We need an inline glue dispensing machine: parts ride in on a conveyor, get their bead and ride on. Our customers assemble housings and lamps, and still glue by hand. Dealers will sell and install it. They have to separate the conveyor for delivery and join it up again with hand tools, without realigning anything precise. Two people must be able to roll the heavy section into place. Keep the whole machine under 300 kg and within 1,700 mm along the line, 1,400 mm deep and 2,000 mm high. The neighbouring belts run 760 mm above the floor.

Typical parts are up to 350 mm long, 110 mm wide and 30 to 80 mm high, with up to 20 kg on the belt at once, at up to 10 m/min. The bead often lies in the corner at the foot of a rim, so the nozzle must come in aslant, from any side. I want 500 mm of travel along the line, 400 across and 100 up and down, at 500 mm/s level and 300 mm/s upright. It should repeat within 0.05 mm. Some customers will hang a 5 kg tool on it instead of our nozzle, and that weight shouldn't shift the tip by more than 0.2 mm anywhere. The glue can be as thick as 10 Pa s. We need a 1.5 mm bead at 50 mm/s, and 6 litres on board. Halls give us single-phase 220 V at 10 A, 1.5 kW at most, and air at 6 bar. Put an emergency stop at both ends.

We'd build about 120 a year. It's a mid-priced machine: cost matters, but a dealer's service call costs more than a decent bearing. We're a small automation builder with a sheet-metal and machine shop. We can't carry moulds or casting tools at this volume, and final assembly is done by a few fitters.

---

**Stop the part, or chase it**

The bead sets the rhythm. Round a 350 by 110 part it is 920 mm long, which takes 18 s at 50 mm/s. If the nozzle followed a moving part, a 500 mm field would leave 150 mm of chase, so the belt could creep at only 8 mm/s. I stop the part instead. A sensor sees it, a gate comes 29 mm into the lane, the belt runs the part against it and halts. The gate is a bought twin-rod air cylinder under the inner guide. The lane is 124 mm wide, and its guides sit on slotted profile, so they can be reset.

**Reaching over the belt from one side**

A gantry with a rail on each side of the belt would be stiffer. But its second rail would stand on the conveyor, and a dealer would have to set it parallel at every site. So all the robot's axes stand on one cabinet, and the arm reaches over the belt as a cantilever. Two folded brackets tie the conveyor to the cabinet; they locate the lane and steady the cabinet at full reach.

The price is overhang. At full reach the nozzle is 535 mm beyond the nearer rail. With 5 kg of tool and an estimated 11 kg of upright axis and head, that is 16 × 9.81 × 0.535 = 84 N m. Over rails 240 mm apart it lifts the far one by about 350 N, over two size 20 blocks. The nozzle also hangs 186 mm ahead of the saddle's middle, which loads them unequally, and the beam adds its own share.

The beam is 120 mm high. Bending under 5 kg, over the 393 mm beyond its last screws, is 49 × 393³ / (3 × 70,000 × 3.2 million) = 0.004 mm. A taller beam would therefore gain little; the movement comes from twist, guide blocks and joints. That is why the saddle spreads its blocks, and why the arm plate is 15 mm thick with two gussets.

The rails lie against milled walls in a 12 mm aluminium top plate. Resting on the frame's rim alone, the plate would span 910 mm along the stroke. A cross rail with three more pads, under the middle of the stroke, cuts the longest span to 483 mm.

**Three screws and a turning nozzle**

All three straight axes use ball screws of 10 mm lead. At 500 mm/s that is 3,000 rpm, the servo's rated speed. The 400 W motor gives 1.27 × 0.9 × 2π / 0.01 = 718 N. The longest axis moves an estimated 36 kg, which needs 180 N at 5 m/s², so friction, the screw's own inertia and harder ramps have room. Both level axes share one screw set; a 100 mm sleeve shortens the cross stroke from 500 to 400. One end of each screw runs in paired angular contact bearings and the other floats, so the screw can grow with heat.

The upright axis has a 200 W motor, good for 361 N against roughly 100 N of hanging weight. A ball screw runs back under load, so this motor has a brake. Its upper buffer is 14 mm long and the lower one 20; with 20 at both ends, only 96 mm would remain between the limit sensors.

For the rim corners I fix the valve at 30° and turn it about an upright spindle, with the needle's tip on the spindle's axis. Turning then changes the approach without moving the tip. A second wrist axis would add weight at the worst place. The turn is 180° each way, because the hoses must follow. The valve clears the cabinet once the needle is over the belt; further in, the two would meet.

**Getting thick glue to the tip**

Cartridges of 310 ml would mean 19 changes for 6 litres. A pressure tank with a 7 litre liner pail needs one filling and no pump. The shell is 200 mm across and 4 mm thick: at the relief valve's 6 bar the hoop stress is 0.6 × 96 / 4 = 14 MPa, in S355. The lid takes 0.6 × π/4 × 212² = 21 kN, or 5.3 kN for each of four M8 swing bolts.

The hose is about 6 m long. At 0.11 ml/s of 10 Pa s glue, an 8 mm bore loses about 0.7 bar. A 4 mm bore would lose sixteen times that, more than the tank can give. So a 10 by 8 hose runs to the head, and only a 400 mm tail of 6 mm tube turns with the valve. The hose goes round the outside of the cabinet, away from the switchgear.

The valve's 20 mm piston gives 151 N at 5 bar, less 89 N of spring. With the air off, the spring holds the needle shut with 77 N; glue at 6 bar pushes back on the 4 mm rod with under 8 N. Two cup seals with a weep hole between them keep air out of the glue.

**What 120 a year allows**

The cabinet is sawn 45 mm steel tube, welded. Panels, hood and guard are laser-cut and folded sheet, powder-coated. Bearing blocks and carriages are milled from 6061, and valve parts are turned. The Y beam and Z column are 6063 extrusions of our own section, whose dies are the only shaping tools I ask for. Milling the beam's trough from solid would turn over 5 kg into chips and couldn't make its closed chambers. Floor, rail shoulders and motor end are milled in one set-up, so they agree.

The conveyor is slotted profile, because guides, sensors and gate need adjusting. A 60 W gearmotor drives a 60 mm roller one to one: 54 rpm gives 10.2 m/min. Twenty kilos at a friction of 0.3 need 60 N, or 1.8 N m of the motor's 8. Both rollers are crowned to centre the belt. Motors, screws, guides, bearings, drag chains and switchgear are bought.

**Fitting it together, and keeping it running**

The wired back plate slides into the welded frame, and the upper front panel goes on, before the top plate closes the frame. Then come the X, Y and Z axes, the head, the cables, the hood and the other panels. The axes' bearing blocks, the head plate and the motor shelf are each located by one round and one diamond pin, so a fitter can replace them without setting up again. Cables and hoses to the moving axes run through one or both of two drag chains. A hatch in the hood's back gives access for greasing with the switchgear shut. The conveyor joins by two brackets with a locating pin each, two push-in air tubes for the gate, and two plugs that don't fit each other's sockets. The cabinet rolls on castors and then stands on screw feet.

**Check against the brief**

- Size: met as drawn, 1,525 long, 1,238 deep and about 1,790 high; open with the closed cell that is still to come.
- Mass: about 250 kg by estimate, without the closed cell and the stiffer beam and spindle; to be weighed with them. Rolling by two people is to be tried.
- Belt height: met; it is drawn at 757 mm and the feet raise it to 760.
- Parts: their sizes are met: 110 mm fits the 124 mm lane, 350 the 500 mm field, and the raised needle stands 117 mm above the belt, over parts of 80. The guides start 23 mm above the belt, so anything thinner needs a tray. Beads lower than 15 mm above the belt are missed, since the needle's travel ends there at the limit sensor. The foot of a rim can lie lower, so the valve must hang lower; how far has to be worked out.
- Slanted approach from any side: missed for low beads. The valve can't lean outward over a guide close by. Leaning inward, as a rim's inner corner needs, it clears the guides; but with the tip less than about 30 mm above the belt, at the lane's inner edge, the hanger can meet the sensor bar. Along the nozzle's field, the guides must become low strips, the sensor bar must move away, and the gate, which hangs from the inner guide, needs a low holder of its own; how low has to be worked out.
- Belt speed and load: met, 10.2 m/min with 20 kg.
- Travel: met, 500 by 400 by 102 between the limit sensors, and 4 mm more between the buffers. The level axes' buffers are 18 mm long; with 20, only 496 by 396 would remain. The saddle stops 6 mm short of the X motor's mount; whether a buffer struck at full speed squashes less than that is to be tested.
- Axis speeds: met; 500 mm/s needs 3,000 rpm and 300 mm/s 1,800, and the motors are rated for 3,000.
- Repeatability of 0.05 mm: to be tested, approaching each point from both sides. The ball nuts are ordered without preload; if their play shows, they must be preloaded.
- Tip shift under 5 kg: missed at full reach. I estimate 0.2 mm down and another 0.2 along the belt, 0.28 together. Over the lane's middle the sag is about 0.13. That is with the tool's weight on the spindle's axis; each 10 mm off it adds about 0.08 sideways. To be measured. The beam needs deeper closed chambers against twist, the spindle a larger diameter and wider-set bearings; their sizes, and the added weight, have to be worked out.
- Bead: an estimated 0.11 ml/s at 4 bar against the 0.09 needed; to be tested. Beads at full axis speed need far thinner glue.
- Glue on board: met, 7 litres, of which about 0.15 stays below the dip tube.
- Supply: motors and the full 24 V supply add up to 1,300 W before losses. They rarely peak together; the draw is to be tested. If it passes 1,500 W or 10 A, the drives' torque limits must come down. Air at 6 bar is met: valve and gate run on 5, the tank on 4.
- Emergency stops: met. There is one at each end, but the far one faces back up the line, and someone at the outlet would have to reach round its box. So a third sits in that box's back, facing the outlet. Each takes the torque off, drops the Z brake and shuts the valve. The back is screwed on, not welded, so that a fitter can reach the button's nut and wires.
- Dealer assembly: to be tested. The robot's axes never come apart, but the gate and guides stand on the conveyor; without pins the dealer would have to teach the part's position again after joining. So each of the two brackets has a 4 mm pin, one round and one diamond, that enters a 4.1 mm hole in the cabinet's post. The brackets stay on the conveyor, where we tighten them with the pins in their holes. The play is 4.1 − 4 = 0.1 mm along the belt and at most 4.1 − 3.94 = 0.16 in height, so the side next to the cabinet comes back that closely. The conveyor's feet bring back the other side. The dealer sets them until a spirit level reads the same across the conveyor as across the cabinet's top plate, since a tilt of either counts. Matched to 0.5 mm per metre, that leaves the outer guide, 390 mm from the cabinet, 0.2 mm high or low. Against a 1.5 mm bead that is little; how closely it all comes back has to be tested.
- Service life: not worked out. The hours that guides, screws and bearings will last must be calculated from the axes' loads.
- Cost: not costed; parts and labour must be priced before release, the missing pieces included.

Two weak spots remain. The slim 12 mm spindle and its close bearings give an estimated 0.04 mm per newton of side force at the tip, so a 5 kg tool wants gentle ramps. And the front guard leaves the lane open below it and at both ends for loading, so a hand can reach the moving head. The machine must bring a closed cell itself: a full front with an interlocked door, and at each end a light curtain that passes parts but stops the robot for a hand. Its distance must be worked out from the stopping time, and the cell's size and weight against the brief's limits.

The low guides with their sensor bar and gate holder, the lower valve, the stiffer beam and spindle, and the closed cell aren't in the model that follows yet. All of them hold up its release.

design.py (build123d, millimetres) builds the pieces and their assembly, and ends with product, the parts list, where each made piece names the folder of its shop programs. Its other words: bodies: what moves as one, the first standing still; joins: how the copies of a body hold; joints: a tree, each at 0 in the pose drawn; stops: copies that meet at the end of a range; couples: gears, screws, belts and cables; springs: their two ends; cables: drawn only; order: each copy with the way it comes from, and how far; show: about six seconds of the product at work; carries: the load of its use; yearly: how many are made in a year; spec: the ratings, loads, sizes and flows of such a product; drives: what moves each axis; tools: tool points with their payload; unit: two parts of one bought reducer or screw. Part 1 of 6:

FILE: design.py
"""Inline glue dispenser: a four-axis cantilever robot on a cabinet, a belt conveyor and a pressure tank.

x runs across the belt toward the cabinet, y along the belt, z up. The robot's X axis moves along y, its Y axis along x.
"""
import math
from dataclasses import dataclass
from functools import cache

from build123d import *


X, Y, Z = Vector(1, 0, 0), Vector(0, 1, 0), Vector(0, 0, 1)
SIDES = (-1, 1)
CUT = Mode.SUBTRACT

# ---------------------------------------------------------------- standard sizes
PITCH = {3: 0.5, 4: 0.7, 5: 0.8, 6: 1, 8: 1.25, 10: 1.5, 12: 1.75, 16: 2}
CLEAR = {3: 3.4, 4: 4.5, 5: 5.5, 6: 6.6, 8: 9}
CBORE = {4: 8, 5: 9.5, 6: 11, 8: 14.5}
CAP_HEAD = {3: 5.5, 4: 7, 5: 8.5, 6: 10, 8: 13}  # ISO 4762
BUTTON_HEAD = {3: 5.7, 4: 7.6, 5: 9.5, 6: 10.5, 8: 14}  # ISO 7380
FLATS = {3: 5.5, 4: 7, 5: 8, 6: 10, 8: 13, 10: 16, 16: 24}  # ISO 4032
G14, G14_PITCH = 13.16, 1.337  # ISO 228 G1/4
CLINCH_HOLE = {3: 4.2, 4: 5.4, 5: 6.4}
RIVET_NUT = {4: (6, 8), 6: (9, 11)}  # hole, length as set
STUD_FLANGE = 0.8  # ISO 13918
WASHER_T = 1.6  # ISO 7089 M6
PIN_D, PIN_L, PIN_DEPTH = 4, 10, 7  # ISO 2338 locating pins and their reamed holes
DIAMOND_LAND, DIAMOND_PLAY = 1, 0.06  # the second pin of each pair is relieved, and takes up 0.1 each way in the holes' distance
DIAMOND_PRESS = 0.02  # its shank is ground to r6, which is tight in any H7 hole
LEAD_IN = 0.5
SHEET, HEAVY_SHEET = 1.5, 2


def span(size, middle=0):
    return middle - size / 2, middle + size / 2


def grid(dx, dy, x=0, y=0):
    return [(x + i * dx / 2, y + k * dy / 2) for i in SIDES for k in SIDES]


def row(count, pitch, middle=0):
    return [middle + (i - (count - 1) / 2) * pitch for i in range(count)]


def lift(points, z):
    return [(x, y, z) for x, y in points]


def rect(xs, ys):
    return [(xs[0], ys[0]), (xs[1], ys[0]), (xs[1], ys[1]), (xs[0], ys[1])]


def both(half):
    """A whole outline from its half at +x."""
    return half + [(-x, y) for x, y in reversed(half)]


# ---------------------------------------------------------------- cabinet
CAB_W, CAB_L, CAB_BOTTOM, CAB_TOP = 550, 1000, 80, 1150
TUBE, TUBE_WALL, TUBE_R = 45, 2, 2.5
POST_L, LONG_RAIL_L, END_RAIL_L = CAB_TOP - CAB_BOTTOM, CAB_L - 2 * TUBE, CAB_W - 2 * TUBE
LOWER_H = 370  # panel openings
UPPER_H = POST_L - 3 * TUBE - LOWER_H
LOWER_Z, UPPER_Z = CAB_BOTTOM + TUBE + LOWER_H / 2, CAB_TOP - TUBE - UPPER_H / 2
RAIL_LEVELS = (CAB_BOTTOM + TUBE / 2, CAB_BOTTOM + 1.5 * TUBE + LOWER_H, CAB_TOP - TUBE / 2)
TAB, TAB_T, PANEL_SCREW_IN, PANEL_GAP, PANEL_LIP = 30, 5, 15, 1, 12
FOOT_PLATE, FOOT_IN, CASTOR_OFF = (60, 160, 12), 30, 100
PAD, PAD_T = 60, 10  # pads under the top plate
CROSS_RAIL_Y, CROSS_PADS_X = 550, (TUBE + PAD / 2, 260, CAB_W - TUBE - PAD / 2)  # a rail carries the top plate under the middle of the X stroke
PAD_AT = grid(END_RAIL_L - PAD, LONG_RAIL_L - PAD, CAB_W / 2, CAB_L / 2) + [(x, CROSS_RAIL_Y + (TUBE + PAD) / 2) for x in CROSS_PADS_X]
DECK_T = 12
DECK = CAB_TOP + DECK_T
HOOD_H, HOOD_CUT, HOOD_LIP = 293, 78, 63
WINDOW_W, WINDOW_H, WINDOW_CUT = 840, 225, 35
HOOD_SCREWS = grid(CAB_W - 80, CAB_L - 100, CAB_W / 2, CAB_L / 2)  # reached through the window and the hatch
HATCH, HATCH_Z, HATCH_LAP, HATCH_EARTH_AT = (800, 190), 130, 20, (-350, 80)  # opening in the hood's back
HATCH_SCREWS = [(x, z) for x in row(4, 270) for z in row(2, HATCH[1] + HATCH_LAP, HATCH_Z)]
GLUE_HOSE, BULKHEAD_AT = 10, (396, CAB_L, DECK + 30)  # the glue enters by the hood's far end, clear of the switchgear
POCKET_TILT, BUTTON_HOLE, BUTTON_PITCH = 40, 22.5, 70  # IEC 60947-5-1 22 mm buttons
MAIN_POCKET, MAIN_POCKET_Y = (396, 183), 68  # opening, and its sill above the panel's middle
VENTS, VENT = [(-147, y) for y in row(5, 47, -139)], (95, 4)
RATING_PLATE, RATING_AT, RATING_RIVETS, RIVET_HOLE = (102, 68), (-141, 10), (94, 60), 2.1
SENSOR_PLUG_AT, BELT_PLUG_AT, PLUG_HOLE, M20_HOLE = (185, -151), (-380, 0), 16.5, 20.5
PENDANT_SOCKET_AT = (-60, 60)  # beside the second station
HOSE_PORT_AT, GROMMET_HOLE = (60, 110), 25
HOOK_X, HOOK_W, HOOK_SCREWS = 84, 46, (-13, 13)
STATION, STATION_X, STATION_Z = (410, 192, 100), -75, 1071
STATION_POCKET, STATION_POCKET_X = (260, 143), 57
STATION_SCREWS, STATION_PORT = [(-185, -65), (-185, 0)], (-150, -35)
STATION_BOLTS, STATION_BAR = [(STATION_X - TUBE / 2, s * 65) for s in SIDES], (30, 184, 6)  # into the post
STATION_BACK_SCREWS = grid(STATION[0] - 2 * (SHEET + PANEL_SCREW_IN), STATION[1] - 2 * (SHEET + PANEL_SCREW_IN))
OUTLET_STOP_AT = (92, 50)  # in the station's back, where the button's body clears the pocket's roof
STATION_SHIFT = (STATION_X - CAB_W / 2, STATION_Z - UPPER_Z)
# Service panel at the far end
FAN_AT, FAN_SCREWS, FAN_T, SWITCH_AT, MAINS_AT, AIR_PORT_AT = (120, 60), 105, 25, (130, -70), (170, -130), (-90, -120)
PANEL_EARTH_AT, FRAME_EARTH_AT, HOOD_EARTH_AT = (60, -110), (443, 877, CAB_BOTTOM + SHEET), (CAB_W - SHEET, 130, DECK + 20)
PLUG_W = 34
MAINS_PLUG_AT = (300, CAB_L + 90, PLUG_W / 2)
FILTER_AT, REGULATOR_SCREWS = (-30, 60), [(-17, 38), (17, 38)]
# Air units on the front panel, facing the tank
TANK_REGULATOR_AT, DUMP_VALVE_AT, STOP_SOLENOID_AT = (-20, 80), (-120, 80), (190, 80)

# ---------------------------------------------------------------- electrics on the back plate
BACK_PLATE = (900, 555)
DRIVE_ROW, DIN_ROW, DIN_L, DIN_X = 150, -110, 520, 100
DUCT, DUCT_PITCH = (740, 60, 45), 20
SERVO_DRIVE, STEP_DRIVE, CONTROLLER, LINE_FILTER = (50, 160, 150), (50, 110, 76), (180, 120, 36), (50, 80, 40)
SERVO_DRIVES_X, STEP_DRIVE_X, CONTROLLER_X, LINE_FILTER_X = (-310, -230, -150), -70, 90, -250
EAR = 8  # from a case to its screw
SCREWED_DEVICES = [*(("Servo drive", x, DRIVE_ROW, SERVO_DRIVE) for x in SERVO_DRIVES_X), ("Stepper driver", STEP_DRIVE_X, DRIVE_ROW, STEP_DRIVE),
                   ("Motion controller", CONTROLLER_X, DRIVE_ROW, CONTROLLER), ("Line filter", LINE_FILTER_X, DIN_ROW, LINE_FILTER)]
DEVICE_SCREWS = [(x, y + s * (size[1] / 2 + EAR)) for _, x, y, size in SCREWED_DEVICES for s in SIDES]
DIN_H, TERMINALS = 90, 10
DIN_DEVICES = {"Breaker": (-130, 36), "Contactor": (-70, 45), "Drive fuses": (-10, 72), "Safety relay": (70, 45), "Power supply": (150, 63), "Belt relay": (230, 30), "Terminal strip": (300, 80)}  # place, width
DIN_SCREWS = [(x, DIN_ROW) for x in row(3, 250, DIN_X)]
DUCT_SCREWS = [(x, 0) for x in row(3, 340)]
EARTH_AT, EARTH_PORT_AT = (390, -200), (410, -140)
BACK_PLATE_NUTS = DEVICE_SCREWS + DIN_SCREWS + DUCT_SCREWS + [EARTH_AT]
BOARD, BOARD_X, BOARD_RISE = (140, 90, 1.6), 290, 10
BOARD_HOLES = grid(130, 80)


# ---------------------------------------------------------------- screw drives and guides
# In a linear axis' own frame x runs along the screw from the motor's face, y across, z up from the rail seats.
@dataclass(frozen=True)
class Train:
    """A ball screw of 10 mm lead with its nut, bearings and blocks."""
    size: int
    stub: int  # coupling seat
    fixed: tuple  # bore, outside, width of the paired bearings
    free: tuple
    clip: tuple  # DIN 6799 groove, outside, thickness
    nut: tuple  # body diameter and length
    flange: tuple  # diameter, across flats, thickness
    bolts: tuple  # thread and spacings of the flange screws
    height: int  # of the axis over the base
    crown: int  # of the blocks over the axis
    buffers: tuple  # their lengths, the motor's end first
    room: int  # between the buffers

    @property
    def start(self):
        return FIXED_AT + FIXED_L + self.buffers[0]

    @property
    def far(self):
        return self.start + self.room + self.buffers[1]


@dataclass(frozen=True)
class Guide:
    """A profile rail with its block, HG series."""
    width: int
    rail_h: float
    seat: float  # of the rail's screw heads
    screw: int
    bore: float  # of the rail's screw holes
    block: tuple  # length, width, height over the base
    holes: tuple
    thread: int  # depth of the block's tapped holes


SCREW_LEAD, RAIL_PITCH = 10, 60
MOTOR_FLANGE, MOTOR_PILOT, MOTOR_SHAFT, MOTOR_LIP = 60, 50, 14, 8  # 60 mm servo flange
MOTOR_BOLTS = grid(70 / math.sqrt(2), 70 / math.sqrt(2))
MOTOR_L, BRAKE_MOTOR_L, POWER_PLUG, ENCODER_PLUG, PLUG_REACH = 112, 125, 45, 15, 42
MOTOR_PLATE_T = 12
COUPLING_AT, COUPLING_L, COUPLING_D = 16, 35, 30
STUB_AT, THREAD_AT, FIXED_AT, FIXED_L, FREE_L, BUFFER_L, LOCKNUT_L = 37, 53, 68, 25, 28, 20, 13
FREE_NOSE = 8  # the free block's ears stand so far back from its buffer, out of the guide blocks' way in an overrun
LEVEL_BUFFER_L, TOP_BUFFER_L = 18, 14  # leave X, Y and Z their full strokes between the limit sensors
BLOCK_W, BLOCK_EAR, BLOCK_BOLTS = 58, 26, 46
BLOCK_BOLT_IN, BLOCK_PIN_IN = FIXED_L / 2, 5  # from the ears' face toward the nut
CAP, CAP_T, CAP_SCREWS, SHOULDER = 36, 3, grid(28, 28), 3
NIP = 0.1  # paired bearings stand so far out of their seat, so that the cap clamps them
BIG = Train(16, 10, (12, 28, 8), (10, 26, 8), (8, 16, 1), (28, 47), (48, 40, 10), (5, 26.9, 26.9), 22, 18, (LEVEL_BUFFER_L, LEVEL_BUFFER_L), 561)
SMALL = Train(12, 8, (10, 26, 8), (8, 22, 7), (6, 12, 0.7), (24, 34), (40, 30, 8), (4, 27.7, 16), 52, 20, (TOP_BUFFER_L, BUFFER_L), 214)
HG20 = Guide(20, 17.5, 9, 5, 6, (77.5, 44, 30), (36, 32), 6)
HG15 = Guide(15, 15, 9.7, 4, 4.5, (61.4, 34, 28), (26, 26), 5)
HOUSING = 40
HOUSING_SCREWS = grid(18, 30, 31)  # from the nut's flange
HOUSING_TOP, HOUSING_SEAT = BIG.height + HOUSING / 2, 4.5
SENSOR_NOSE, SENSOR_TAIL, SENSOR_T = 18, 10, 8
SENSOR_GAP, LIMIT_LEAD, HOME_LEAD = 1, 2, 16  # to the aluminium target; switching points before the buffer


def block_bolts(train, inset=BLOCK_BOLT_IN):
    return [(x, s * BLOCK_BOLTS / 2) for x in (FIXED_AT + FIXED_L - inset, train.far + FREE_NOSE + inset) for s in SIDES]


def block_pins(train):
    return lift(block_bolts(train, BLOCK_PIN_IN), 0)


def rail_holes(length, middle=0):
    return row(math.ceil(length / RAIL_PITCH), RAIL_PITCH, middle)


def block_holes(guide, blocks):
    return [p for x, y in blocks for p in grid(*guide.holes, x, y)]


def sensor_places(target, travel):
    """Limit, home and limit sensor for a target's two ends."""
    near, far = target[0] + travel[0], target[1] + travel[1]
    return near + LIMIT_LEAD, near + HOME_LEAD, far - LIMIT_LEAD


# X axis
X_ORIGIN, X_RANGE = (175, 180, DECK), (-392, 112)
X_NUT = BIG.start - X_RANGE[0]
X_GAUGE, X_RAIL_L, X_RAIL_MID = 240, 760, 370
X_SENSORS = [(x, -HOUSING / 2 - SENSOR_GAP - SENSOR_NOSE) for x in sensor_places((X_NUT, X_NUT + BIG.flange[2] + BIG.nut[1]), X_RANGE)]
X_GROOVE, X_GROOVE_ROOM = 2, 4  # each rail lies against one wall of a milled groove
X_MOUNT_W = 120
X_MOUNT_BOLTS, X_MOUNT_PINS = ([(MOTOR_PLATE_T / 2, s * y) for s in SIDES] for y in (43, 53))
X_WINDOW = ((-132, 20), span(72))  # the motor dips into the top plate
DRIP_SHEET, DRIP_SHEET_SCREWS = ((-134, 34), span(96)), grid(146, 84, -46)  # shuts that window from below
SADDLE, SADDLE_AT, SADDLE_SINK = (200, 300, 12), 510, 6.5
X_BLOCKS = grid(120, X_GAUGE)
SADDLE_TOP = DECK + HOUSING_TOP + SADDLE[2]

# Y axis
BEAM_W, BEAM_FLOOR, BEAM_WALL, BEAM_RIM, BEAM_L = 120, 22, 4, 26, 725
Y_ORIGIN, Y_RANGE = (138, 718, SADDLE_TOP + BEAM_W / 2), (-7, 397)
STOP_SLEEVE_L = 100
Y_NUT = BIG.start + STOP_SLEEVE_L - Y_RANGE[0]
Y_CARRIAGE, Y_CARRIAGE_AT, Y_SEAT = (140, 136, 64), Y_NUT + BIG.flange[2] / 2, 48.5
Y_GAUGE, Y_RAIL_L, Y_RAIL_MID = 75, 580, 420
Y_BLOCKS = grid(78, Y_GAUGE)
DATUM_H = 3  # the milled shoulders that the Y and Z rails lie against
Y_COVER_W, Y_COVER_AT, Y_COVER_SCREWS, Y_END_T = 80, 56, 68, 8
BEAM_END_SCREWS, BEAM_END_PINS = ([(s * y, -BEAM_FLOOR / 2) for s in SIDES] for y in (Y_GAUGE / 2, 25))
BEAM_BACK_SCREWS = [(x, s * Y_GAUGE / 2) for x in (50, 115, 225) for s in SIDES]
Y_SENSORS = [(x, BEAM_W / 2, HG15.block[2] - SENSOR_GAP - SENSOR_NOSE) for x in sensor_places(span(Y_CARRIAGE[0], Y_CARRIAGE_AT), Y_RANGE)]  # under the arm
ARM_PLATE_X, ARM_PLATE_T, ARM_PLATE_Y = (-100, 260), 15, Y_ORIGIN[1] + BEAM_FLOOR
ARM_PLATE_SCREWS, ARM_PLATE_DOWELS = (55, 130, 215, 250), (90, 175)
GUSSET, GUSSETS_X, GUSSET_FOOT, GUSSET_BACK = (35, 100, 12), (110, 235), 20, 60
Y_BOX_AT = (-35, ARM_PLATE_Y + ARM_PLATE_T, Y_ORIGIN[2])

# Z axis
ADAPTER, ADAPTER_SCREWS, COLUMN_SCREWS = (92, 136, 10), grid(76, 120), grid(48, 70)
ADAPTER_PINS, COLUMN_PINS = ([(0, s * y) for s in SIDES] for y in (60, 45))
COLUMN_W, COLUMN_FLOOR, COLUMN_WALL, COLUMN_RIM, COLUMN_L = 70, 10, 4, 52, 374
Z_ORIGIN, Z_RANGE = (Y_ORIGIN[0] - Y_CARRIAGE_AT, Y_ORIGIN[1] - Y_CARRIAGE[2] - ADAPTER[2] - COLUMN_FLOOR, 1468), (-11, 95)
Z_NUT = SMALL.start - Z_RANGE[0]
Z_CARRIAGE, Z_SHOE, Z_SEAT, Z_WING = (100, 92, 78), (100, 60, 8), 54, COLUMN_RIM + 2
Z_CARRIAGE_AT = Z_NUT + SMALL.flange[2] + Z_CARRIAGE[0] / 2
Z_BLOCKS, Z_SHOE_SCREWS, HEAD_SCREWS = [(-31, 0), (31, 0)], grid(60, 48), grid(70, 82)
HEAD_PINS = [(0, s * 40.5) for s in SIDES]
Z_RAIL_L, Z_RAIL_MID = 240, 220
Z_DATUM = (span(Z_RAIL_L - 10, Z_RAIL_MID), (HG15.width / 2, HG15.width / 2 + 3))
Z_COVER_W, Z_COVER_AT, Z_END_T = 66, SMALL.height + SMALL.crown, 10
Z_COVER_TOP_SCREWS, Z_COVER_FOOT_SCREWS = [(20, s * 11) for s in SIDES], [(Z_END_T / 2, s * 26) for s in SIDES]
COLUMN_END_SCREWS, COLUMN_END_PINS = ([(s * y, -COLUMN_FLOOR / 2) for s in SIDES] for y in (15, 27))
Z_SENSORS = [(x, COLUMN_W / 2, Z_WING - SENSOR_GAP - SENSOR_NOSE) for x in sensor_places(span(Z_CARRIAGE[0], Z_CARRIAGE_AT), Z_RANGE)]
TOWER_DEPTH, TOWER_H, TOWER_CAP_T = (-97, 32), 204, 12  # the Z motor's cover: back and front of the screw, height over the motor's face
TOWER_SCREWS, TOWER_GLAND, TOWER_CHAMFER = (-80, 10), -18, 8
TOWER_PORTS, TOWER_EARTH = (POWER_PLUG, BRAKE_MOTOR_L - ENCODER_PLUG, 155), -50
SOLENOID_AT, Z_BOX_AT, UNIT_SCREWS, UNIT_T = (0, 28), (-30, 50), (-20, 20), 18
SOLENOID_OUTLETS = (-7, 7)
GLAND_THREAD, GLAND_H = 25, 36

# Cable chains 18 x 50, radius 55
CHAIN_W, CHAIN_H, CHAIN_PITCH, CHAIN_R, CHAIN_SCREWS = 62, 24, 30, 55, [(15, s * 20) for s in SIDES]
X_CHAIN_X, X_CHAIN_START, X_CHAIN_LINKS, X_CHAIN_END, X_TRAY_L = 430, 680, 8, 660, 520
Y_CHAIN_Y, Y_CHAIN_START, Y_CHAIN_LINKS, Y_CHAIN_END, Y_TRAY_L = 728, 60, 15, -115, 650
X_CHAIN_Z, Y_CHAIN_Z = DECK + HEAVY_SHEET + CHAIN_H / 2, SADDLE_TOP + BEAM_W + HEAVY_SHEET + CHAIN_H / 2
TRAY_SCREWS = (60, 270, 480)
X_BRACKET_SCREWS = [(295, y) for y in (602, 658)]
DECK_PORTS, DECK_PORT_D = [(X_CHAIN_X, 758), (260, 110)], 70  # cable holes
PORT_PITCH, LANES, HOSE_LANE = 10, row(5, 7.5, 5), -19  # ways of a cable entry; lanes across a chain

# ---------------------------------------------------------------- head
HEAD_PLATE_T, HEAD_W, HEAD_DEPTH, HEAD_SHEET = 10, 72, 100, 1
HEAD_Y = Z_ORIGIN[1] - Z_CARRIAGE[2] - HEAD_PLATE_T  # the plate's front face
HEAD_TOP, HEAD_KNEE, HEAD_CHIN, HEAD_TAPER = 1402, 1258, 1177, 15
HEAD_SHOULDER = 1346
SPINDLE_OUT, SPINDLE_BLOCK_W, SPINDLE_END = 42, 44, 175
R_ORIGIN = (Z_ORIGIN[0], HEAD_Y - SPINDLE_OUT, 1212)
SHELF_T, SHELF_TOP, SHELF_DEPTH = 10, 1204, 75
SHELF_SCREWS, SPINDLE_BLOCK_SCREWS, HEAD_COVER_SCREWS = (-24, 24), (-15, 15), (30, 55)
SHELF_PINS = (-14, 14)
HEAD_RISE, HEAD_DROP, HEAD_FLANK_W = HEAD_TOP - 1 - HEAD_KNEE, HEAD_KNEE - HEAD_CHIN, HEAD_DEPTH + HEAD_SHEET - 0.5
HEAD_FLANK_HOLES = [(z - SHELF_T / 2 - HEAD_KNEE, HEAD_DEPTH + HEAD_SHEET - y) for z in (HEAD_TOP, SHELF_TOP) for y in HEAD_COVER_SCREWS]
STEPPER, STEPPER_L, STEPPER_PILOT, STEPPER_BOLTS = 57, 76, 38.1, grid(47.14, 47.14)  # NEMA 23
R_SENSOR_Z, FLAG_R, FLAG_T = 1300, 32, 8
STEPPER_PLUG = (0, -FLAG_R - 10, STEPPER_L - 10)  # its mouth, outside the flag's sweep
HANGER, HANGER_TOP, HANGER_SOCKET, HANGER_SET, HANGER_SCREWS = (36, 30, 135), 1067, 30, (8, 22), (100, 122)
VALVE_TILT, NEEDLE_TIP = 30, (R_ORIGIN[0], R_ORIGIN[1], 865)
HOLDER, HOLDER_AT, HOLDER_SCREWS, VALVE_PLATE_T = (52, 30, 14), 90, (-14.5, 14.5), 4
HANGER_PINS, HOLDER_PINS = [(-10, -96), (10, -128)], (-21, 21)  # keep the needle's tip on the R axis
# The valve's inside, measured from the needle's tip
SEAT_AT, GLUE_PORT, SEALS_AT, CYLINDER_AT, AIR_PORT, PISTON_AT, VALVE_CAP_AT = 44, 66, 80, 104, 121, 125, 154
WEEP_AT, WEEP_D, CLOSING_PORT = 87.5, 2, 141
GLUE_FLAT, AIR_FLAT, PORT_FLAT_L = 8.5, 13, 14  # faces for the fittings' gaskets, from the axis
SPIGOT_L, PISTON_L, VALVE_LIFT, CUP_L, SEAL_SPACER_L = 8, 8, 2, 5, 12
SPRING_D, SPRING_WIRE, SPRING_FREE, SPRING_L = 14, 1.6, 34, VALVE_CAP_AT - PISTON_AT - PISTON_L

# ---------------------------------------------------------------- conveyor
STRUT, CORE = 40, 6.8  # 40 series profile, slot 8
SLOT = [(4.1, 0), (4.1, 3.5), (10.25, 3.5), (10.25, 7.5), (5.75, 12)]  # half width, depth
BELT_X, BELT_GAUGE, BELT_W, BELT_T = -320, 400, 350, 2
SIDE_Y, SIDE_L, SIDE_Z = -345, 1420, 725
LEGS_Y, LEG_BOTTOM, CROSS_Z = (-85, 860), 48, (105, 555)
LEG_L, CROSS_L, TIE_L = SIDE_Z - STRUT - LEG_BOTTOM, BELT_GAUGE - STRUT, LEGS_Y[1] - LEGS_Y[0] - STRUT
BRACKET, BRACKET_W, BRACKET_WALL, BRACKET_HOLE = 35, 28, 5, 20
ROLLER_D, ROLLER_WALL, ROLLER_L, HUB_D, HUB_L, HUB_BORE, PRESS = 60, 3, 354, 55, 16, 19, 0.05
CROWN, CROWN_L = 1, 90  # the rollers' ends taper by so much in diameter, which centres the belt
IDLER_Y, DRIVE_Y, ROLLER_BEARING = -308, 1110, (15, 32, 9)
ROLLER_JOURNAL, ROLLER_SEAT = ROLLER_BEARING[0] + 0.01, ROLLER_BEARING[1] - 0.01  # k6 and M7 for the ring of a 6002 bearing that turns
AXLE_JOURNAL, CHEEK_SEAT = ROLLER_BEARING[0] - 0.01, ROLLER_BEARING[1]  # g6 and H7 for the ring that stands
IDLER_PLAY, BEARING_FLOAT = 0.4, 0.8  # the drive roller's second bearing floats so far each way
TUBE_PRESS = 0.08
AXLE_END, AXLE_SLOT_W, AXLE_SLOT_L, END_PLATE_T, CHEEK_T = 12, 12.2, 60, 8, 12
BED_Y, BED_DROP = (-270, 1070), 60
BED_SCREWS = row(4, 400)
DRIVE_PLATE, DRIVE_COVER_D = ((-190, 50), (-193, 35)), 55  # about the drive roller
BEARING_PLATE = ((-105, 40), (-38, 38))
CHEEK_SCREWS = grid(40, STRUT, -70)
NIP_GUARD, NIP_GUARD_SCREWS = 69, [(24, s * 24) for s in SIDES]
DRIVE_EARTH_AT, COVER_EARTH_AT, SUPPLY_EARTH_AT, BEAM_EARTH_Y = (-80, 125), (-80, 70), (-92, 102), 1020
GEARMOTOR_DROP, GEARHEAD_OFFSET = 125, 18  # 5GU gearhead: its shaft stands 18 off the middle of the 104 bolt circle
GEARMOTOR_BOLTS = grid(104 / math.sqrt(2), 104 / math.sqrt(2), 0, GEARHEAD_OFFSET)
PULLEY_D, PULLEY_TEETH, PULLEY_OUT = 37, 24, 15  # HTD 5M
SPEED_UNIT_AT, SPEED_UNIT_BODY, SPEED_UNIT_SCREWS = (-152, -135), (52, 80), (-45, 45)
BACK_BOX, BACK_BOX_WALL, BACK_BOX_SCREWS, BACK_BOX_GLANDS = (72, 96, 80), 3, (-52, 52), (-20, 20)  # over the controller's terminals
DRIVE_COVER_SCREWS = (-60, 10)
ARMS_Y, ARM_Z, ARM_X = (LEGS_Y[0] + STRUT, LEGS_Y[1]), 1005, (-670, -60)
UPRIGHT_FOOT = SIDE_Z - STRUT - 100  # the uprights lap the inner legs
UPRIGHT_L, ARM_L = ARM_Z - STRUT / 2 - UPRIGHT_FOOT, ARM_X[1] - ARM_X[0]
TIES_Y, TIE_Z, TIE_BRACKET = (TUBE / 2, CAB_L - TUBE / 2), SIDE_Z - STRUT / 2, (40, 32, 3)  # locate the lane, and steady the cabinet at full reach
TIE_GAP, TIE_DROP = -BELT_X - (BELT_GAUGE + STRUT) / 2, 60  # the screw in the cabinet sits lower, where a driver passes under the beam
TIE_PIN_DROP, TIE_PIN_HOLE = 13, PIN_D + 0.1  # a pin under that screw brings the conveyor back to its place; its hole in the post is reamed after painting
GUIDES_X, GUIDE_Y, GUIDE_L, GUIDE_Z, GUIDE_POST_L = (-390, -226), -265, 1400, 800, 362
LIGHT_BAR_Y, LIGHT_BAR_L, LIGHT_BAR_SCREWS, EYE_Y = 195, 325, (-140, 140), 50
SENSOR_TILT, SENSOR_KNEE, SENSOR_REACH = 45, 39, 17  # both part sensors look down past the guides' edges onto the middle of the lane
STOP_Y, STOP_STROKE, STOP_BODY, STOP_BRACKET_T = 566, 30, (42, 17, 76), 3  # the gate that halts the work, under the inner guide
STOP_SCREWS, STOP_BRACKET_SCREWS, STOP_PORTS = [(s * 17, STOP_BODY[1] / 2, -69) for s in SIDES], (-20, 20), (-30, -78)
GUARD_X, GUARD_H, GUARD_CUT, GUARD_RIM, GUARD_FOOT, GUARD_LIP = -677, 360, 75, 63, (163, 35), 34
GUARD_NECK, GUARD_NECK_Y, STIFFENER_T, GUARD_CLAMP = 16, 120, 10, (90, 33, 5)
GUARD_L, GUARD_SCREWS = ARMS_Y[1] - ARMS_Y[0] + STRUT, (85, 145)
GUARD_SLOT, GUARD_SLANT, GUARD_PITCH, GUARD_ROWS, GUARD_COLUMNS = (13, 22), 30, (31, 25), 13, 29

# ---------------------------------------------------------------- tank
TANK_AT, TANK_D, TANK_WALL, TANK_BASE_T, TANK_SHELL_L = (-490, 485, 0), 200, 4, 8, 304
TANK_RIM_D, TANK_RIM_T, LID_D, LID_T, LID_EAR = 216, 11, 224, 12, (36, 142)
LID_RING, RING_GROOVE = (200, 4), (212, 201, 3)  # O-ring, and the diameters and depth of the groove in the lid on which it is stretched
NUT_RECESS = (23, 2)  # keeps a slackened nut on its ear
LID_Z = TANK_BASE_T + TANK_SHELL_L + TANK_RIM_T
SWING_R, SWING_Z, LUG_T, LUG_GAP = 125, 272, 6, 10
RELIEF_AT, OUTLET_AT, BLANK_AT, INLET_AT = (-50, 48), (52, -45), (45, 60), (0, 0)
DIP_TUBE = (8, 1.5, 320)

# ---------------------------------------------------------------- materials and the list of pieces
STEEL, DC01, ALU, PROFILE, STAINLESS, TURNING_STAINLESS = "mild steel S235", "steel DC01", "aluminium 6061-T6", "aluminium 6063-T6", "stainless steel 304", "stainless steel 303"
S355 = "structural steel S355"
BLACK, WHITE, RED, GREY, GREEN = "#1d1f22 paint", "#dedcd8 paint", "#d5304a paint", "#c3c4c4 paint", "#3d504e paint"
SILVER, BLUE, BRIGHT, ZINC, DARK, NYLON = "aluminium", "#1478b4 anodised aluminium", "stainless steel", "zinc steel", "blackened steel", "black plastic"
PIECES = {}


def made(name, material, finish, **more):
    PIECES[name] = {"folder": name.lower().replace(" ", "_"), "material": material, "finish": finish, **more}
    return cache


def bought(name, sold_as, finish, material="steel", **more):
    PIECES[name] = {"bought": sold_as, "finish": finish, "material": material, **more}
    return cache


def threads(male, d, z0, z1, pitch=None, at=((0, 0),)):
    return [{"male": male, "d": d, "pitch": pitch or PITCH[d], "from": [x, y, z0], "to": [x, y, z1]} for x, y in at]


# ---------------------------------------------------------------- features, used inside BuildPart
def at(origin=(0, 0, 0), z=Z, x=None):
    """A place from its origin and the directions of its z and x."""
    return Plane(origin, x_dir=x if x is not None else (Y if abs(Vector(z).X) > 0.9 else X), z_dir=z).location


def block(xs, ys, zs, mode=Mode.ADD):
    with Locations(tuple(sum(s) / 2 for s in (xs, ys, zs))):
        Box(*(abs(s[1] - s[0]) for s in (xs, ys, zs)), mode=mode)


def boss(points, way, d, height, mode=Mode.ADD):
    with Locations(*(at(p, way) for p in points)):
        Cylinder(d / 2, height, align=(Align.CENTER, Align.CENTER, Align.MIN), mode=mode)


def drill(points, face, d, depth):
    """Holes from points on a face that looks along face."""
    boss(points, -face, d, depth, CUT)


def tap(points, face, d, depth):
    """Blind tapped holes; the tap drill goes two pitches further."""
    drill(points, face, d, depth)
    drill(points, face, d - PITCH[d], depth + 2 * PITCH[d])


def counterbore(points, face, screw, sink, depth):
    drill(points, face, CLEAR[screw], depth)
    drill(points, face, CBORE[screw], sink)


def pin_holes(points, face, depth=PIN_DEPTH):
    drill(points, face, PIN_D, depth)


def seat(point, face, d, depth):
    """A bored seat with its lead-in."""
    drill([point], face, d, depth)
    with Locations(at(point, -face)):
        Cone(d / 2 + LEAD_IN, d / 2, LEAD_IN, align=(Align.CENTER, Align.CENTER, Align.MIN), mode=CUT)


def prism(outline, height, plane=Plane.XY, mode=Mode.ADD, voids=(), radius=0):
    with BuildSketch(plane) as section:
        for corners, how in [(outline, Mode.ADD), *((void, CUT) for void in voids)]:
            anticlockwise = sum(a[0] * b[1] - b[0] * a[1] for a, b in zip(corners, corners[1:] + corners[:1])) > 0
            Polygon(*(corners if anticlockwise else corners[::-1]), align=None, mode=how)
        if radius:
            fillet(section.vertices(), radius)
    extrude(section.sketch, height, dir=plane.z_dir, mode=mode)


def hexagon(flats, z0, z1, mode=Mode.ADD):
    with BuildSketch(Plane.XY.offset(z0)) as section:
        RegularPolygon(flats / 2, 6, major_radius=False)
    extrude(section.sketch, z1 - z0, mode=mode)


def turned(outside, inside=None):
    """A body about z from (diameter, z) along its outside and its bore, both with z rising."""
    inside = inside or [(0, outside[0][1]), (0, outside[-1][1])]
    with BuildSketch(Plane.XZ) as half:
        Polygon(*((d / 2, z) for d, z in outside + inside[::-1]), align=None)
    revolve(half.sketch, Axis.Z)


def ring(outer, bore, z0, z1):
    turned([(outer, z0), (outer, z1)], [(bore, z0), (bore, z1)])


def fold(a, b, leg, t, angle=90, plane=Plane.XY):
    """Bends a leg (a length, or an outline) up from the sheet's edge a-b, at an inner radius of t. The leg lies left of a-b; its plane is returned."""
    start, end = plane.from_local_coords(a), plane.from_local_coords(b)
    edge, width = Plane(start, x_dir=end - start, z_dir=plane.z_dir), (end - start).length
    pivot = 2 * t if angle > 0 else -t
    with BuildSketch(Plane(start, x_dir=edge.x_dir, z_dir=-edge.y_dir)) as section:
        Rectangle(width, t, align=Align.MIN)
    revolve(section.sketch, Axis(start + edge.z_dir * pivot, edge.x_dir * math.copysign(1, angle)), abs(angle))
    bent = Plane(edge.location * Pos(0, 0, pivot) * Rot(angle, 0, 0) * Pos(0, 0, -pivot))
    prism(leg if isinstance(leg, list) else rect((0, width), (0, leg)), t, bent)
    return bent


def tray(xs, ys, depth, t, edges=range(4)):
    """A sheet of outside size xs by ys with edges folded up; edges 0 and 2 run along x."""
    x_in = 2 * t if 1 in edges else 0
    corners = rect((xs[0] + x_in, xs[1] - x_in), (ys[0] + 2 * t, ys[1] - 2 * t))
    prism(corners, t)
    for i in edges:
        fold(corners[(i + 1) % 4], corners[i], depth - 2 * t, t)


def gable(length, height, cut):
    return both([(length / 2, 0), (length / 2, height - cut), (length / 2 - cut, height)])


def arch(length, height, cut, depth, lip, foot=None):
    """A strip folded round a gable, lying on its crown, with lips turned in; foot: depth and height of a longer foot on each side."""
    back = 2 * SHEET * math.tan(math.radians(22.5))
    crown, slope, side = length / 2 - cut - back, cut * math.sqrt(2) - 2 * back, height - cut - back - 2 * SHEET
    reach, leg = depth, side
    if foot:
        reach, knee = foot[0], side + 2 * SHEET - foot[1]
        leg = [(0, 0), (depth, 0), (depth, knee), (reach, knee), (reach, side), (0, side)]
    block((-crown, 0), (0, depth), (0, SHEET))
    plane = fold((-crown, 0), (-crown, depth), slope, SHEET, 45)
    plane = fold((0, slope), (depth, slope), leg, SHEET, 45, plane)
    fold((0, side), (reach, side), lip - 2 * SHEET, SHEET, 90, plane)
    mirror(about=Plane.YZ)


def seen_from(place, points):
    """Points of the product in the coordinates of a piece that stands at place."""
    return [tuple((place.inverse() * Pos(*p)).position) for p in points]


def world(place, point):
    return (place * Pos(*point)).position


X_FRAME, Y_FRAME, Z_FRAME = at(X_ORIGIN, Z, Y), at(Y_ORIGIN, -Y, -X), at(Z_ORIGIN, -Y, -Z)
SADDLE_PLACE = X_FRAME * Pos(SADDLE_AT, 0, HOUSING_TOP)
X_TRAY_PLACE, Y_TRAY_PLACE = at((X_CHAIN_X, X_CHAIN_START, DECK), Z, -Y), at((Y_CHAIN_START, Y_CHAIN_Y, SADDLE_TOP + BEAM_W), Z, -X)
VALVE_FRAME = Pos(*NEEDLE_TIP) * Rot(0, -VALVE_TILT, 0)
STOP_FRAME = at((GUIDES_X[1] - STRUT / 2 + 1, STOP_Y, GUIDE_Z - STRUT / 2 - 1 - STOP_BODY[1] / 2), -X, -Y)
STOP_BRACKET_PLACE = at((GUIDES_X[1] + STRUT / 2, STOP_Y, GUIDE_Z), X)


# ================================================================ standard fasteners
@cache
def make_cap_screw(d, length):
    with BuildPart() as screw:
        turned([(d, -length), (d, 0), (CAP_HEAD[d], 0), (CAP_HEAD[d], d)])
        hexagon(0.8 * d, 0.45 * d, d, CUT)
    return screw.part


@cache
def make_button_screw(d, length):
    head, height = BUTTON_HEAD[d], 0.55 * d
    with BuildPart() as screw:
        turned([(d, -length), (d, 0), (head, 0), (0.92 * head, 0.45 * height), (0.45 * head, height)])
        hexagon(0.6 * d, 0.4 * height, height, CUT)
    return screw.part


@cache
def make_set_screw(d, length):
    with BuildPart() as screw:
        turned([(0.75 * d, -length), (d, 0.5 - length), (d, 0)])
        hexagon(d / 2, -0.4 * length, 0, CUT)
    return screw.part


@cache
def make_hex_bolt(d, length):
    with BuildPart() as bolt:
        hexagon(FLATS[d], 0, d * 2 / 3)
        boss([(0, 0, 0)], -Z, d, length)
    return bolt.part


def hex_nut(d, flats, height):
    with BuildPart() as nut:
        hexagon(flats, 0, height)
        Hole(d / 2)
    return nut.part


def plain_ring(outer, bore, length):
    with BuildPart() as part:
        ring(outer, bore, 0, length)
    return part.part


def plain_plate(outline, t, holes=(), radius=0):
    """A flat plate; holes: (points, diameter) pairs."""
    with BuildPart() as plate:
        prism(outline, t, radius=radius)
        for points, d in holes:
            drill(lift(points, t), Z, d, t)
    return plate.part


@bought("Thin nut M16", "ISO4035 M16", ZINC)
def make_thin_nut_m16():
    return hex_nut(16, FLATS[16], 8)


@bought("Nut M10", "ISO4032 M10", ZINC)
def make_nut_m10():
    return hex_nut(10, FLATS[10], 8.4)


@bought("Nut M8", "ISO4032 M8", ZINC)
def make_nut_m8():
    return hex_nut(8, FLATS[8], 6.8)


@bought("Thin nut M5", "ISO4035 M5", BRIGHT)
def make_thin_nut_m5():
    return hex_nut(5, FLATS[5], 2.5)


@bought("Nut M4", "ISO4032 M4", BRIGHT)
def make_nut_m4():
    return hex_nut(4, FLATS[4], 3.2)


@bought("Nut M3", "ISO4032 M3", BRIGHT)
def make_nut_m3():
    return hex_nut(3, FLATS[3], 2.4)


@bought("Lock nut M6", "ISO7040 M6", BRIGHT)
def make_lock_nut_m6():
    with BuildPart() as nut:
        hexagon(FLATS[6], 0, 5.2)
        turned([(9.4, 5.2), (8, 7)])
        Hole(3)
    return nut.part


@bought("Jack stud", "stud DIN 976 M6 x 60", BRIGHT, threads=threads(True, 6, 0, -60))
def make_jack_stud():
    with BuildPart() as stud:
        turned([(5, -60), (6, -59.5), (6, -0.5), (5, 0)])
    return stud.part


@bought("Washer M6", "ISO7089 M6", BRIGHT)
def make_washer_m6():
    return plain_ring(12, 6.4, WASHER_T)


@bought("Low head screw", "low head cap screw DIN 7984 M5 x 25", BRIGHT, threads=threads(True, 5, -9, -25))
def make_low_head_screw():
    with BuildPart() as screw:
        turned([(5, -25), (5, 0), (CAP_HEAD[5], 0), (CAP_HEAD[5], 3.5)])
        hexagon(3, 1, 3.5, CUT)
    return screw.part


@bought("Weld stud", "weld stud ISO 13918 PT M4 x 8", "copper", STEEL, threads=threads(True, 4, STUD_FLANGE, 8))
def make_weld_stud():
    with BuildPart() as stud:
        turned([(5.5, 0), (5.5, STUD_FLANGE), (4, STUD_FLANGE), (4, 8)])
    return stud.part


def clinch_nut(d, body, height):
    with BuildPart() as nut:
        turned([(CLINCH_HOLE[d], -0.9), (CLINCH_HOLE[d], 0), (body, 0), (body, height)], [(d, -0.9), (d, height)])
    return nut.part


@bought("Clinch nut M3", "CLINCH M3", ZINC)
def make_clinch_nut_m3():
    return clinch_nut(3, 6.3, 1.5)


@bought("Clinch nut M4", "CLINCH M4", ZINC)
def make_clinch_nut_m4():
    return clinch_nut(4, 7.9, 2)


@bought("Clinch nut M5", "CLINCH M5", ZINC)
def make_clinch_nut_m5():
    return clinch_nut(5, 8.7, 2)


def rivet_nut(d):
    hole, length = RIVET_NUT[d]
    with BuildPart() as nut:
        turned([(hole, -length), (hole, 0)], [(d, -length), (d, -TUBE_WALL), (d + 1, -TUBE_WALL), (d + 1, 0)])
    return nut.part


@bought("Rivet nut M4", "flush blind rivet nut M4", ZINC, threads=threads(False, 4, -TUBE_WALL, -RIVET_NUT[4][1]))
def make_rivet_nut_m4():
    return rivet_nut(4)


@bought("Rivet nut M6", "flush blind rivet nut M6", ZINC, threads=threads(False, 6, -TUBE_WALL, -RIVET_NUT[6][1]))
def make_rivet_nut_m6():
    return rivet_nut(6)


def dowel(d, length, puller=0):
    with BuildPart() as pin:
        turned([(0.8 * d, 0), (d, 0.1 * d), (d, length - 0.1 * d), (0.8 * d, length)])
        if puller:
            drill([(0, 0, length)], Z, puller, 2 * puller)
    return pin.part


def diamond_dowel(d, length, shank):
    """A round shank to press in, and a head that bears only on two lands, toward +y and -y."""
    head, waist = d - DIAMOND_PLAY, d / 2 - LEAD_IN
    tip = math.sqrt(head ** 2 - DIAMOND_LAND ** 2) * waist / (2 * waist - DIAMOND_LAND)
    with BuildPart() as pin:
        turned([(0.8 * d, 0), (d + DIAMOND_PRESS, 0.1 * d), (d + DIAMOND_PRESS, shank), (head, shank), (head, length - 0.1 * d), (0.8 * d, length)])
        prism(rect(span(2 * d), span(2 * d)), length, Plane.XY.offset(shank), CUT, voids=[[(waist, 0), (0, tip), (-waist, 0), (0, -tip)]])
    return pin.part


@bought("Dowel", "ISO2338 6x16", BRIGHT)
def make_dowel():
    return dowel(6, 16)


@bought("Diamond dowel", "diamond dowel pin 6 r6 x 16, hardened and ground, shank 7 long", BRIGHT)
def make_diamond_dowel():
    return diamond_dowel(6, 16, 7)


@bought("Locating pin", f"ISO2338 {PIN_D}x{PIN_L}", BRIGHT)
def make_locating_pin():
    return dowel(PIN_D, PIN_L)


@bought("Diamond pin", f"diamond dowel pin {PIN_D} r6 x {PIN_L}, hardened and ground, shank {PIN_D} long", BRIGHT)
def make_diamond_pin():
    return diamond_dowel(PIN_D, PIN_L, PIN_D)


@bought("Pull dowel", "pull dowel DIN 7979 4 m6 x 30", BRIGHT)
def make_pull_dowel():
    return dowel(PIN_D + 0.01, 30, 2.5)


@bought("Plate rivet", "RIVET 2x2.5", SILVER, "aluminium")
def make_plate_rivet():
    with BuildPart() as rivet:
        turned([(1.4, -3.7), (2.9, -3.2), (3.5, -2.5), (2, -2.5), (2, 0), (3.5, 0), (2.9, 0.7), (1.4, 1.2)])
    return rivet.part


@bought("Insert M4", "INSERT M4x8", "brass", "brass")
def make_insert_m4():
    with BuildPart() as bush:
        ring(5, 4, -8, 0)
    return bush.part


def o_ring(bore, cord):
    with BuildPart() as seal:
        Torus((bore + cord) / 2, cord / 2)
    return seal.part


# ================================================================ cabinet
def frame_tube(length, vent=True, nuts=(), pins=()):
    """nuts: the face, height and thread of each rivet nut; pins: the face and height of each tie bracket's pin."""
    with BuildPart() as tube:
        with BuildSketch():
            RectangleRounded(TUBE, TUBE, TUBE_R)
            RectangleRounded(TUBE - 2 * TUBE_WALL, TUBE - 2 * TUBE_WALL, TUBE_R - TUBE_WALL, mode=CUT)
        extrude(amount=length)
        if vent:  # lets the air out in welding
            drill([(TUBE / 2, 0, length / 2)], X, 3.5, TUBE_WALL)
        for face, z, d in nuts:
            drill([face * (TUBE / 2) + Z * z], face, RIVET_NUT[d][0], TUBE_WALL)
        for face, z in pins:
            drill([face * (TUBE / 2) + Z * z], face, TIE_PIN_HOLE, TUBE_WALL)
    return tube.part


TIE_NUT = (-X, TIE_Z - TIE_DROP - CAB_BOTTOM, 6)
TIE_PIN = (-X, TIE_NUT[1] - TIE_PIN_DROP)


@made("Frame post", STEEL, BLACK)
def make_frame_post():
    return frame_tube(POST_L, vent=False)


@made("Tie post", STEEL, BLACK)
def make_tie_post():
    return frame_tube(POST_L, vent=False, nuts=[TIE_NUT], pins=[TIE_PIN])


@made("Station post", STEEL, BLACK)
def make_station_post():
    return frame_tube(POST_L, vent=False, nuts=[TIE_NUT, *((Y, STATION_Z + y - CAB_BOTTOM, 6) for _, y in STATION_BOLTS)], pins=[TIE_PIN])


@made("Long rail", STEEL, BLACK)
def make_long_rail():
    return frame_tube(LONG_RAIL_L)


@made("End rail", STEEL, BLACK)
def make_end_rail():
    return frame_tube(END_RAIL_L)


@made("Hook rail", STEEL, BLACK)
def make_hook_rail():
    return frame_tube(END_RAIL_L, nuts=[(-X, HOOK_X - TUBE + x, 4) for x in HOOK_SCREWS])


@made("Panel tab", STEEL, BLACK)
def make_panel_tab():
    return plain_plate([(0, 0), (TAB, 0), (TAB, TAB - 10), (TAB - 10, TAB), (0, TAB)], TAB_T, [([(PANEL_SCREW_IN, PANEL_SCREW_IN)], 5)])


@made("Deck pad", STEEL, BLACK)
def make_deck_pad():
    return plain_plate(rect(span(PAD), span(PAD)), PAD_T, [([(0, 0)], 8)])


@made("Foot plate", STEEL, BLACK)
def make_foot_plate():
    width, length, t = FOOT_PLATE
    return plain_plate(rect(span(width), (-FOOT_IN, length - FOOT_IN)), t, [([(0, 0)], 16), ([(0, CASTOR_OFF)], 12)], radius=3)


@made("Floor sheet", DC01, BLACK)
def make_floor_sheet():
    return plain_plate(rect(span(END_RAIL_L), span(LONG_RAIL_L)), SHEET)


LEVELLING_FOOT = "levelling foot M16 x 70 with rubber pad"


@bought("Cabinet foot", LEVELLING_FOOT, "chrome", grams=420, threads=threads(True, 16, 40, 110))
def make_cabinet_foot():
    with BuildPart() as foot:
        turned([(82, 10), (82, 20), (74, 27), (30, 31), (16, 31), (16, 110)])
        hexagon(22, 31, 40)
    return foot.part


@bought("Foot pad", LEVELLING_FOOT, "#d0603a plastic", "rubber", grams=60)
def make_foot_pad():
    with BuildPart() as pad:
        turned([(76, 0), (80, 2), (80, 10)])
    return pad.part


CASTOR = "swivel castor 50 mm with brake, stem M12"
CASTOR_AXLE = (24, 0, -41)


@bought("Castor fork", CASTOR, DARK, grams=220, threads=threads(True, 12, 0, 11))
def make_castor_fork():
    with BuildPart() as fork:
        turned([(44, -12), (44, -4), (30, 0), (12, 0), (12, 11)])
        for y in (-13, 15.5):
            prism([(-16, -10), (30, -10), (33, -46), (18, -49)], 2.5, Plane.XZ.offset(-y))
        prism([(10, -9), (45, -9), (66, -17), (66, -20), (45, -12), (10, -12)], 31, Plane.XZ.offset(-15.5))
        boss([Vector(CASTOR_AXLE) - Y * 17], Y, 8, 34)
    return fork.part


@bought("Castor wheel", CASTOR, "#b9ad62 plastic", "PA6", grams=55)
def make_castor_wheel():
    with BuildPart() as wheel:
        turned([(44, -12), (50, -9), (50, 9), (44, 12)], [(8, -12), (8, 12)])
    return wheel.part


def panel_screws(width, height):
    return grid(width - 2 * PANEL_SCREW_IN, height - 2 * PANEL_SCREW_IN)

def panel(width, height, holes=(), windows=()):
    """The panel for an opening, its outer face on z = 0: lips stiffen the edges, and the flat corners lie on the tabs."""
    with BuildPart() as sheet:
        block(span(width - 2 * PANEL_GAP), span(height - 2 * PANEL_GAP), (0, SHEET))
        for way, along, across in ((X, width, height), (Y, height, width), (-X, width, height), (-Y, height, width)):
            plane, end, root = Plane((0, 0, 0), x_dir=way, z_dir=Z), along / 2 - TAB - 6, across / 2 - PANEL_GAP - 2 * SHEET
            prism(both([(end, root), (end, root - 2), (end + 2, root - 2), (end + 2, root + 5)]), SHEET, plane, CUT)
            fold((-end, root), (end, root), PANEL_LIP, SHEET, plane=plane)
        for points, d in [(panel_screws(width, height), 6), *holes]:
            drill(lift(points, SHEET), Z, d, SHEET)
        for outline in windows:
            prism(outline, SHEET, mode=CUT)
    return sheet.part


def pocket_opening(size, x, sill):
    return rect(span(size[0], x), (sill, sill + size[1]))


def behind_station(points):
    return [(STATION_SHIFT[0] - x, y + STATION_SHIFT[1]) for x, y in points]


def regulator_screws(place):
    return [(place[0] + x, place[1] + y) for x, y in REGULATOR_SCREWS]


DUMP_VALVE_PLACE, STOP_SOLENOID_PLACE = at((*DUMP_VALVE_AT, 0), -Z, Y), at((*STOP_SOLENOID_AT, 0), -Z, -X)
AIR_VALVE_SCREWS = [tuple(world(place, (x, 0)))[:2] for place in (DUMP_VALVE_PLACE, STOP_SOLENOID_PLACE) for x in UNIT_SCREWS]


@made("Control panel", DC01, WHITE)
def make_control_panel():
    vents = [rect(span(VENT[0], x), span(VENT[1], y)) for x, y in VENTS]
    return panel(END_RAIL_L, UPPER_H, [([SENSOR_PLUG_AT], PLUG_HOLE), (grid(*RATING_RIVETS, *RATING_AT), RIVET_HOLE)], [pocket_opening(MAIN_POCKET, 0, MAIN_POCKET_Y), *vents])


@made("End panel", DC01, WHITE)
def make_end_panel():
    return panel(END_RAIL_L, LOWER_H)


@made("Far panel", DC01, WHITE)
def make_far_panel():
    return panel(END_RAIL_L, UPPER_H, [(behind_station(STATION_SCREWS), CLEAR[5]), (behind_station([STATION_PORT]), GROMMET_HOLE), ([PENDANT_SOCKET_AT], BUTTON_HOLE)])


@made("Service panel", DC01, WHITE)
def make_service_panel():
    return panel(END_RAIL_L, LOWER_H, [([FAN_AT], 114), (grid(FAN_SCREWS, FAN_SCREWS, *FAN_AT), CLEAR[4]), ([SWITCH_AT], BUTTON_HOLE),
                                       ([MAINS_AT], PLUG_HOLE), ([AIR_PORT_AT], GROMMET_HOLE), (regulator_screws(FILTER_AT), CLINCH_HOLE[5])])


@made("Upper panel", DC01, WHITE)
def make_upper_panel():
    return panel(LONG_RAIL_L, UPPER_H)


@made("Front panel", DC01, WHITE)
def make_front_panel():
    return panel(LONG_RAIL_L, LOWER_H, [([BELT_PLUG_AT], M20_HOLE), ([HOSE_PORT_AT], GROMMET_HOLE), (regulator_screws(TANK_REGULATOR_AT), CLINCH_HOLE[5]), (AIR_VALVE_SCREWS, CLINCH_HOLE[3])])


@made("Rear panel", DC01, WHITE)
def make_rear_panel():
    return panel(LONG_RAIL_L, LOWER_H)


def pocket_slope(size):
    return size[1] * math.cos(math.radians(POCKET_TILT))


def fascia_screws(size):
    return grid(size[0] - 24, pocket_slope(size) - 24, 0, pocket_slope(size) / 2)


def button_places(size, count):
    return [(x, pocket_slope(size) / 2 - 5) for x in row(count, BUTTON_PITCH)]


def pocket(size, count):
    """The recess behind a panel's opening: a slope for the red plate, a roof square to it, and two cheeks."""
    half, slope, rise = size[0] / 2 - SHEET, pocket_slope(size), math.tan(math.radians(POCKET_TILT))
    start, end = 6, slope - SHEET
    low, high = start * rise - SHEET, end * rise - SHEET
    with BuildPart() as recess:
        block((-half, half), (0, end), (0, SHEET))
        fold((-half, end), (half, end), slope * rise - SHEET, SHEET)
        fold((-half, start), (-half, end), [(0, 0), (end - start, 0), (end - start, high), (0, low)], SHEET)
        fold((half, end), (half, start), [(0, 0), (end - start, 0), (end - start, low), (0, high)], SHEET)
        drill(lift(button_places(size, count), SHEET), Z, 40, SHEET)
        drill(lift(fascia_screws(size), SHEET), Z, CLINCH_HOLE[3], SHEET)
    return recess.part


def fascia(size, count):
    return plain_plate(rect(span(size[0] - 6), (3, pocket_slope(size) - 3)), SHEET, [(button_places(size, count), BUTTON_HOLE), (fascia_screws(size), CLEAR[3])], radius=2)


@made("Button pocket", DC01, WHITE)
def make_button_pocket():
    return pocket(MAIN_POCKET, 4)


@made("Button plate", DC01, RED)
def make_button_plate():
    return fascia(MAIN_POCKET, 4)


@made("Station pocket", DC01, WHITE)
def make_station_pocket():
    return pocket(STATION_POCKET, 3)


@made("Station plate", DC01, RED)
def make_station_plate():
    return fascia(STATION_POCKET, 3)


@made("Station box", DC01, WHITE)
def make_station_box():
    corner = panel_screws(END_RAIL_L, UPPER_H)[1]
    with BuildPart() as box:
        tray(span(STATION[0]), span(STATION[1]), STATION[2], SHEET)
        prism(pocket_opening(STATION_POCKET, STATION_POCKET_X, -STATION_POCKET[1] / 2), SHEET, mode=CUT)
        drill(lift(STATION_SCREWS, SHEET), Z, CLINCH_HOLE[5], SHEET)
        drill(lift([STATION_PORT], SHEET), Z, 34, SHEET)
        drill(lift(STATION_BOLTS, SHEET), Z, 7, SHEET)
        drill([(STATION_SHIFT[0] - corner[0], corner[1] - STATION_SHIFT[1], SHEET)], Z, 13, SHEET)  # clears the panel's screw
    return box.part


@made("Station back", DC01, WHITE)
def make_station_back():
    return plain_plate(rect(span(STATION[0]), span(STATION[1])), SHEET, [(STATION_BACK_SCREWS, 6), ([OUTLET_STOP_AT], BUTTON_HOLE)], radius=3)


@made("Station tab", STEEL, WHITE)
def make_station_tab():
    return make_panel_tab()


@made("Station bar", STEEL, WHITE)
def make_station_bar():
    width, length, t = STATION_BAR
    return plain_plate(rect(span(width, STATION_BOLTS[0][0]), span(length)), t, [(STATION_BOLTS, 7)], radius=2)


@made("Rating plate", "aluminium 5052-H32", BLACK)
def make_rating_plate():
    return plain_plate(rect(span(RATING_PLATE[0]), span(RATING_PLATE[1])), 1, [(grid(*RATING_RIVETS), RIVET_HOLE)], radius=3)


@made("Pendant hook", STAINLESS, BRIGHT)
def make_pendant_hook():
    with BuildPart() as hook:
        block(span(HOOK_W), (-18, 10), (0, SHEET))
        shelf = fold((-HOOK_W / 2, 10), (HOOK_W / 2, 10), 16, SHEET)
        prism(rect(span(10, HOOK_W / 2), (7, 16)), SHEET, shelf, CUT)
        drill([(x, 0, SHEET) for x in HOOK_SCREWS], Z, CLEAR[4], SHEET)
    return hook.part


@made("Hood wrap", DC01, BLACK)
def make_hood_wrap():
    with BuildPart() as wrap:
        arch(CAB_L, HOOD_H, HOOD_CUT, CAB_W - 2 * SHEET, HOOD_LIP)
        drill([(y - CAB_L / 2, x - SHEET, HOOD_H) for x, y in HOOD_SCREWS], Z, CLEAR[6], SHEET)
        drill([(CAB_L / 2, BULKHEAD_AT[0] - SHEET, DECK + HOOD_H - BULKHEAD_AT[2])], X, M20_HOLE, SHEET)
    return wrap.part


@made("Hood front", DC01, BLACK)
def make_hood_front():
    with BuildPart() as front:
        prism(gable(CAB_L, HOOD_H, HOOD_CUT), SHEET)
        prism(gable(WINDOW_W, WINDOW_H, WINDOW_CUT), SHEET, mode=CUT)
    return front.part
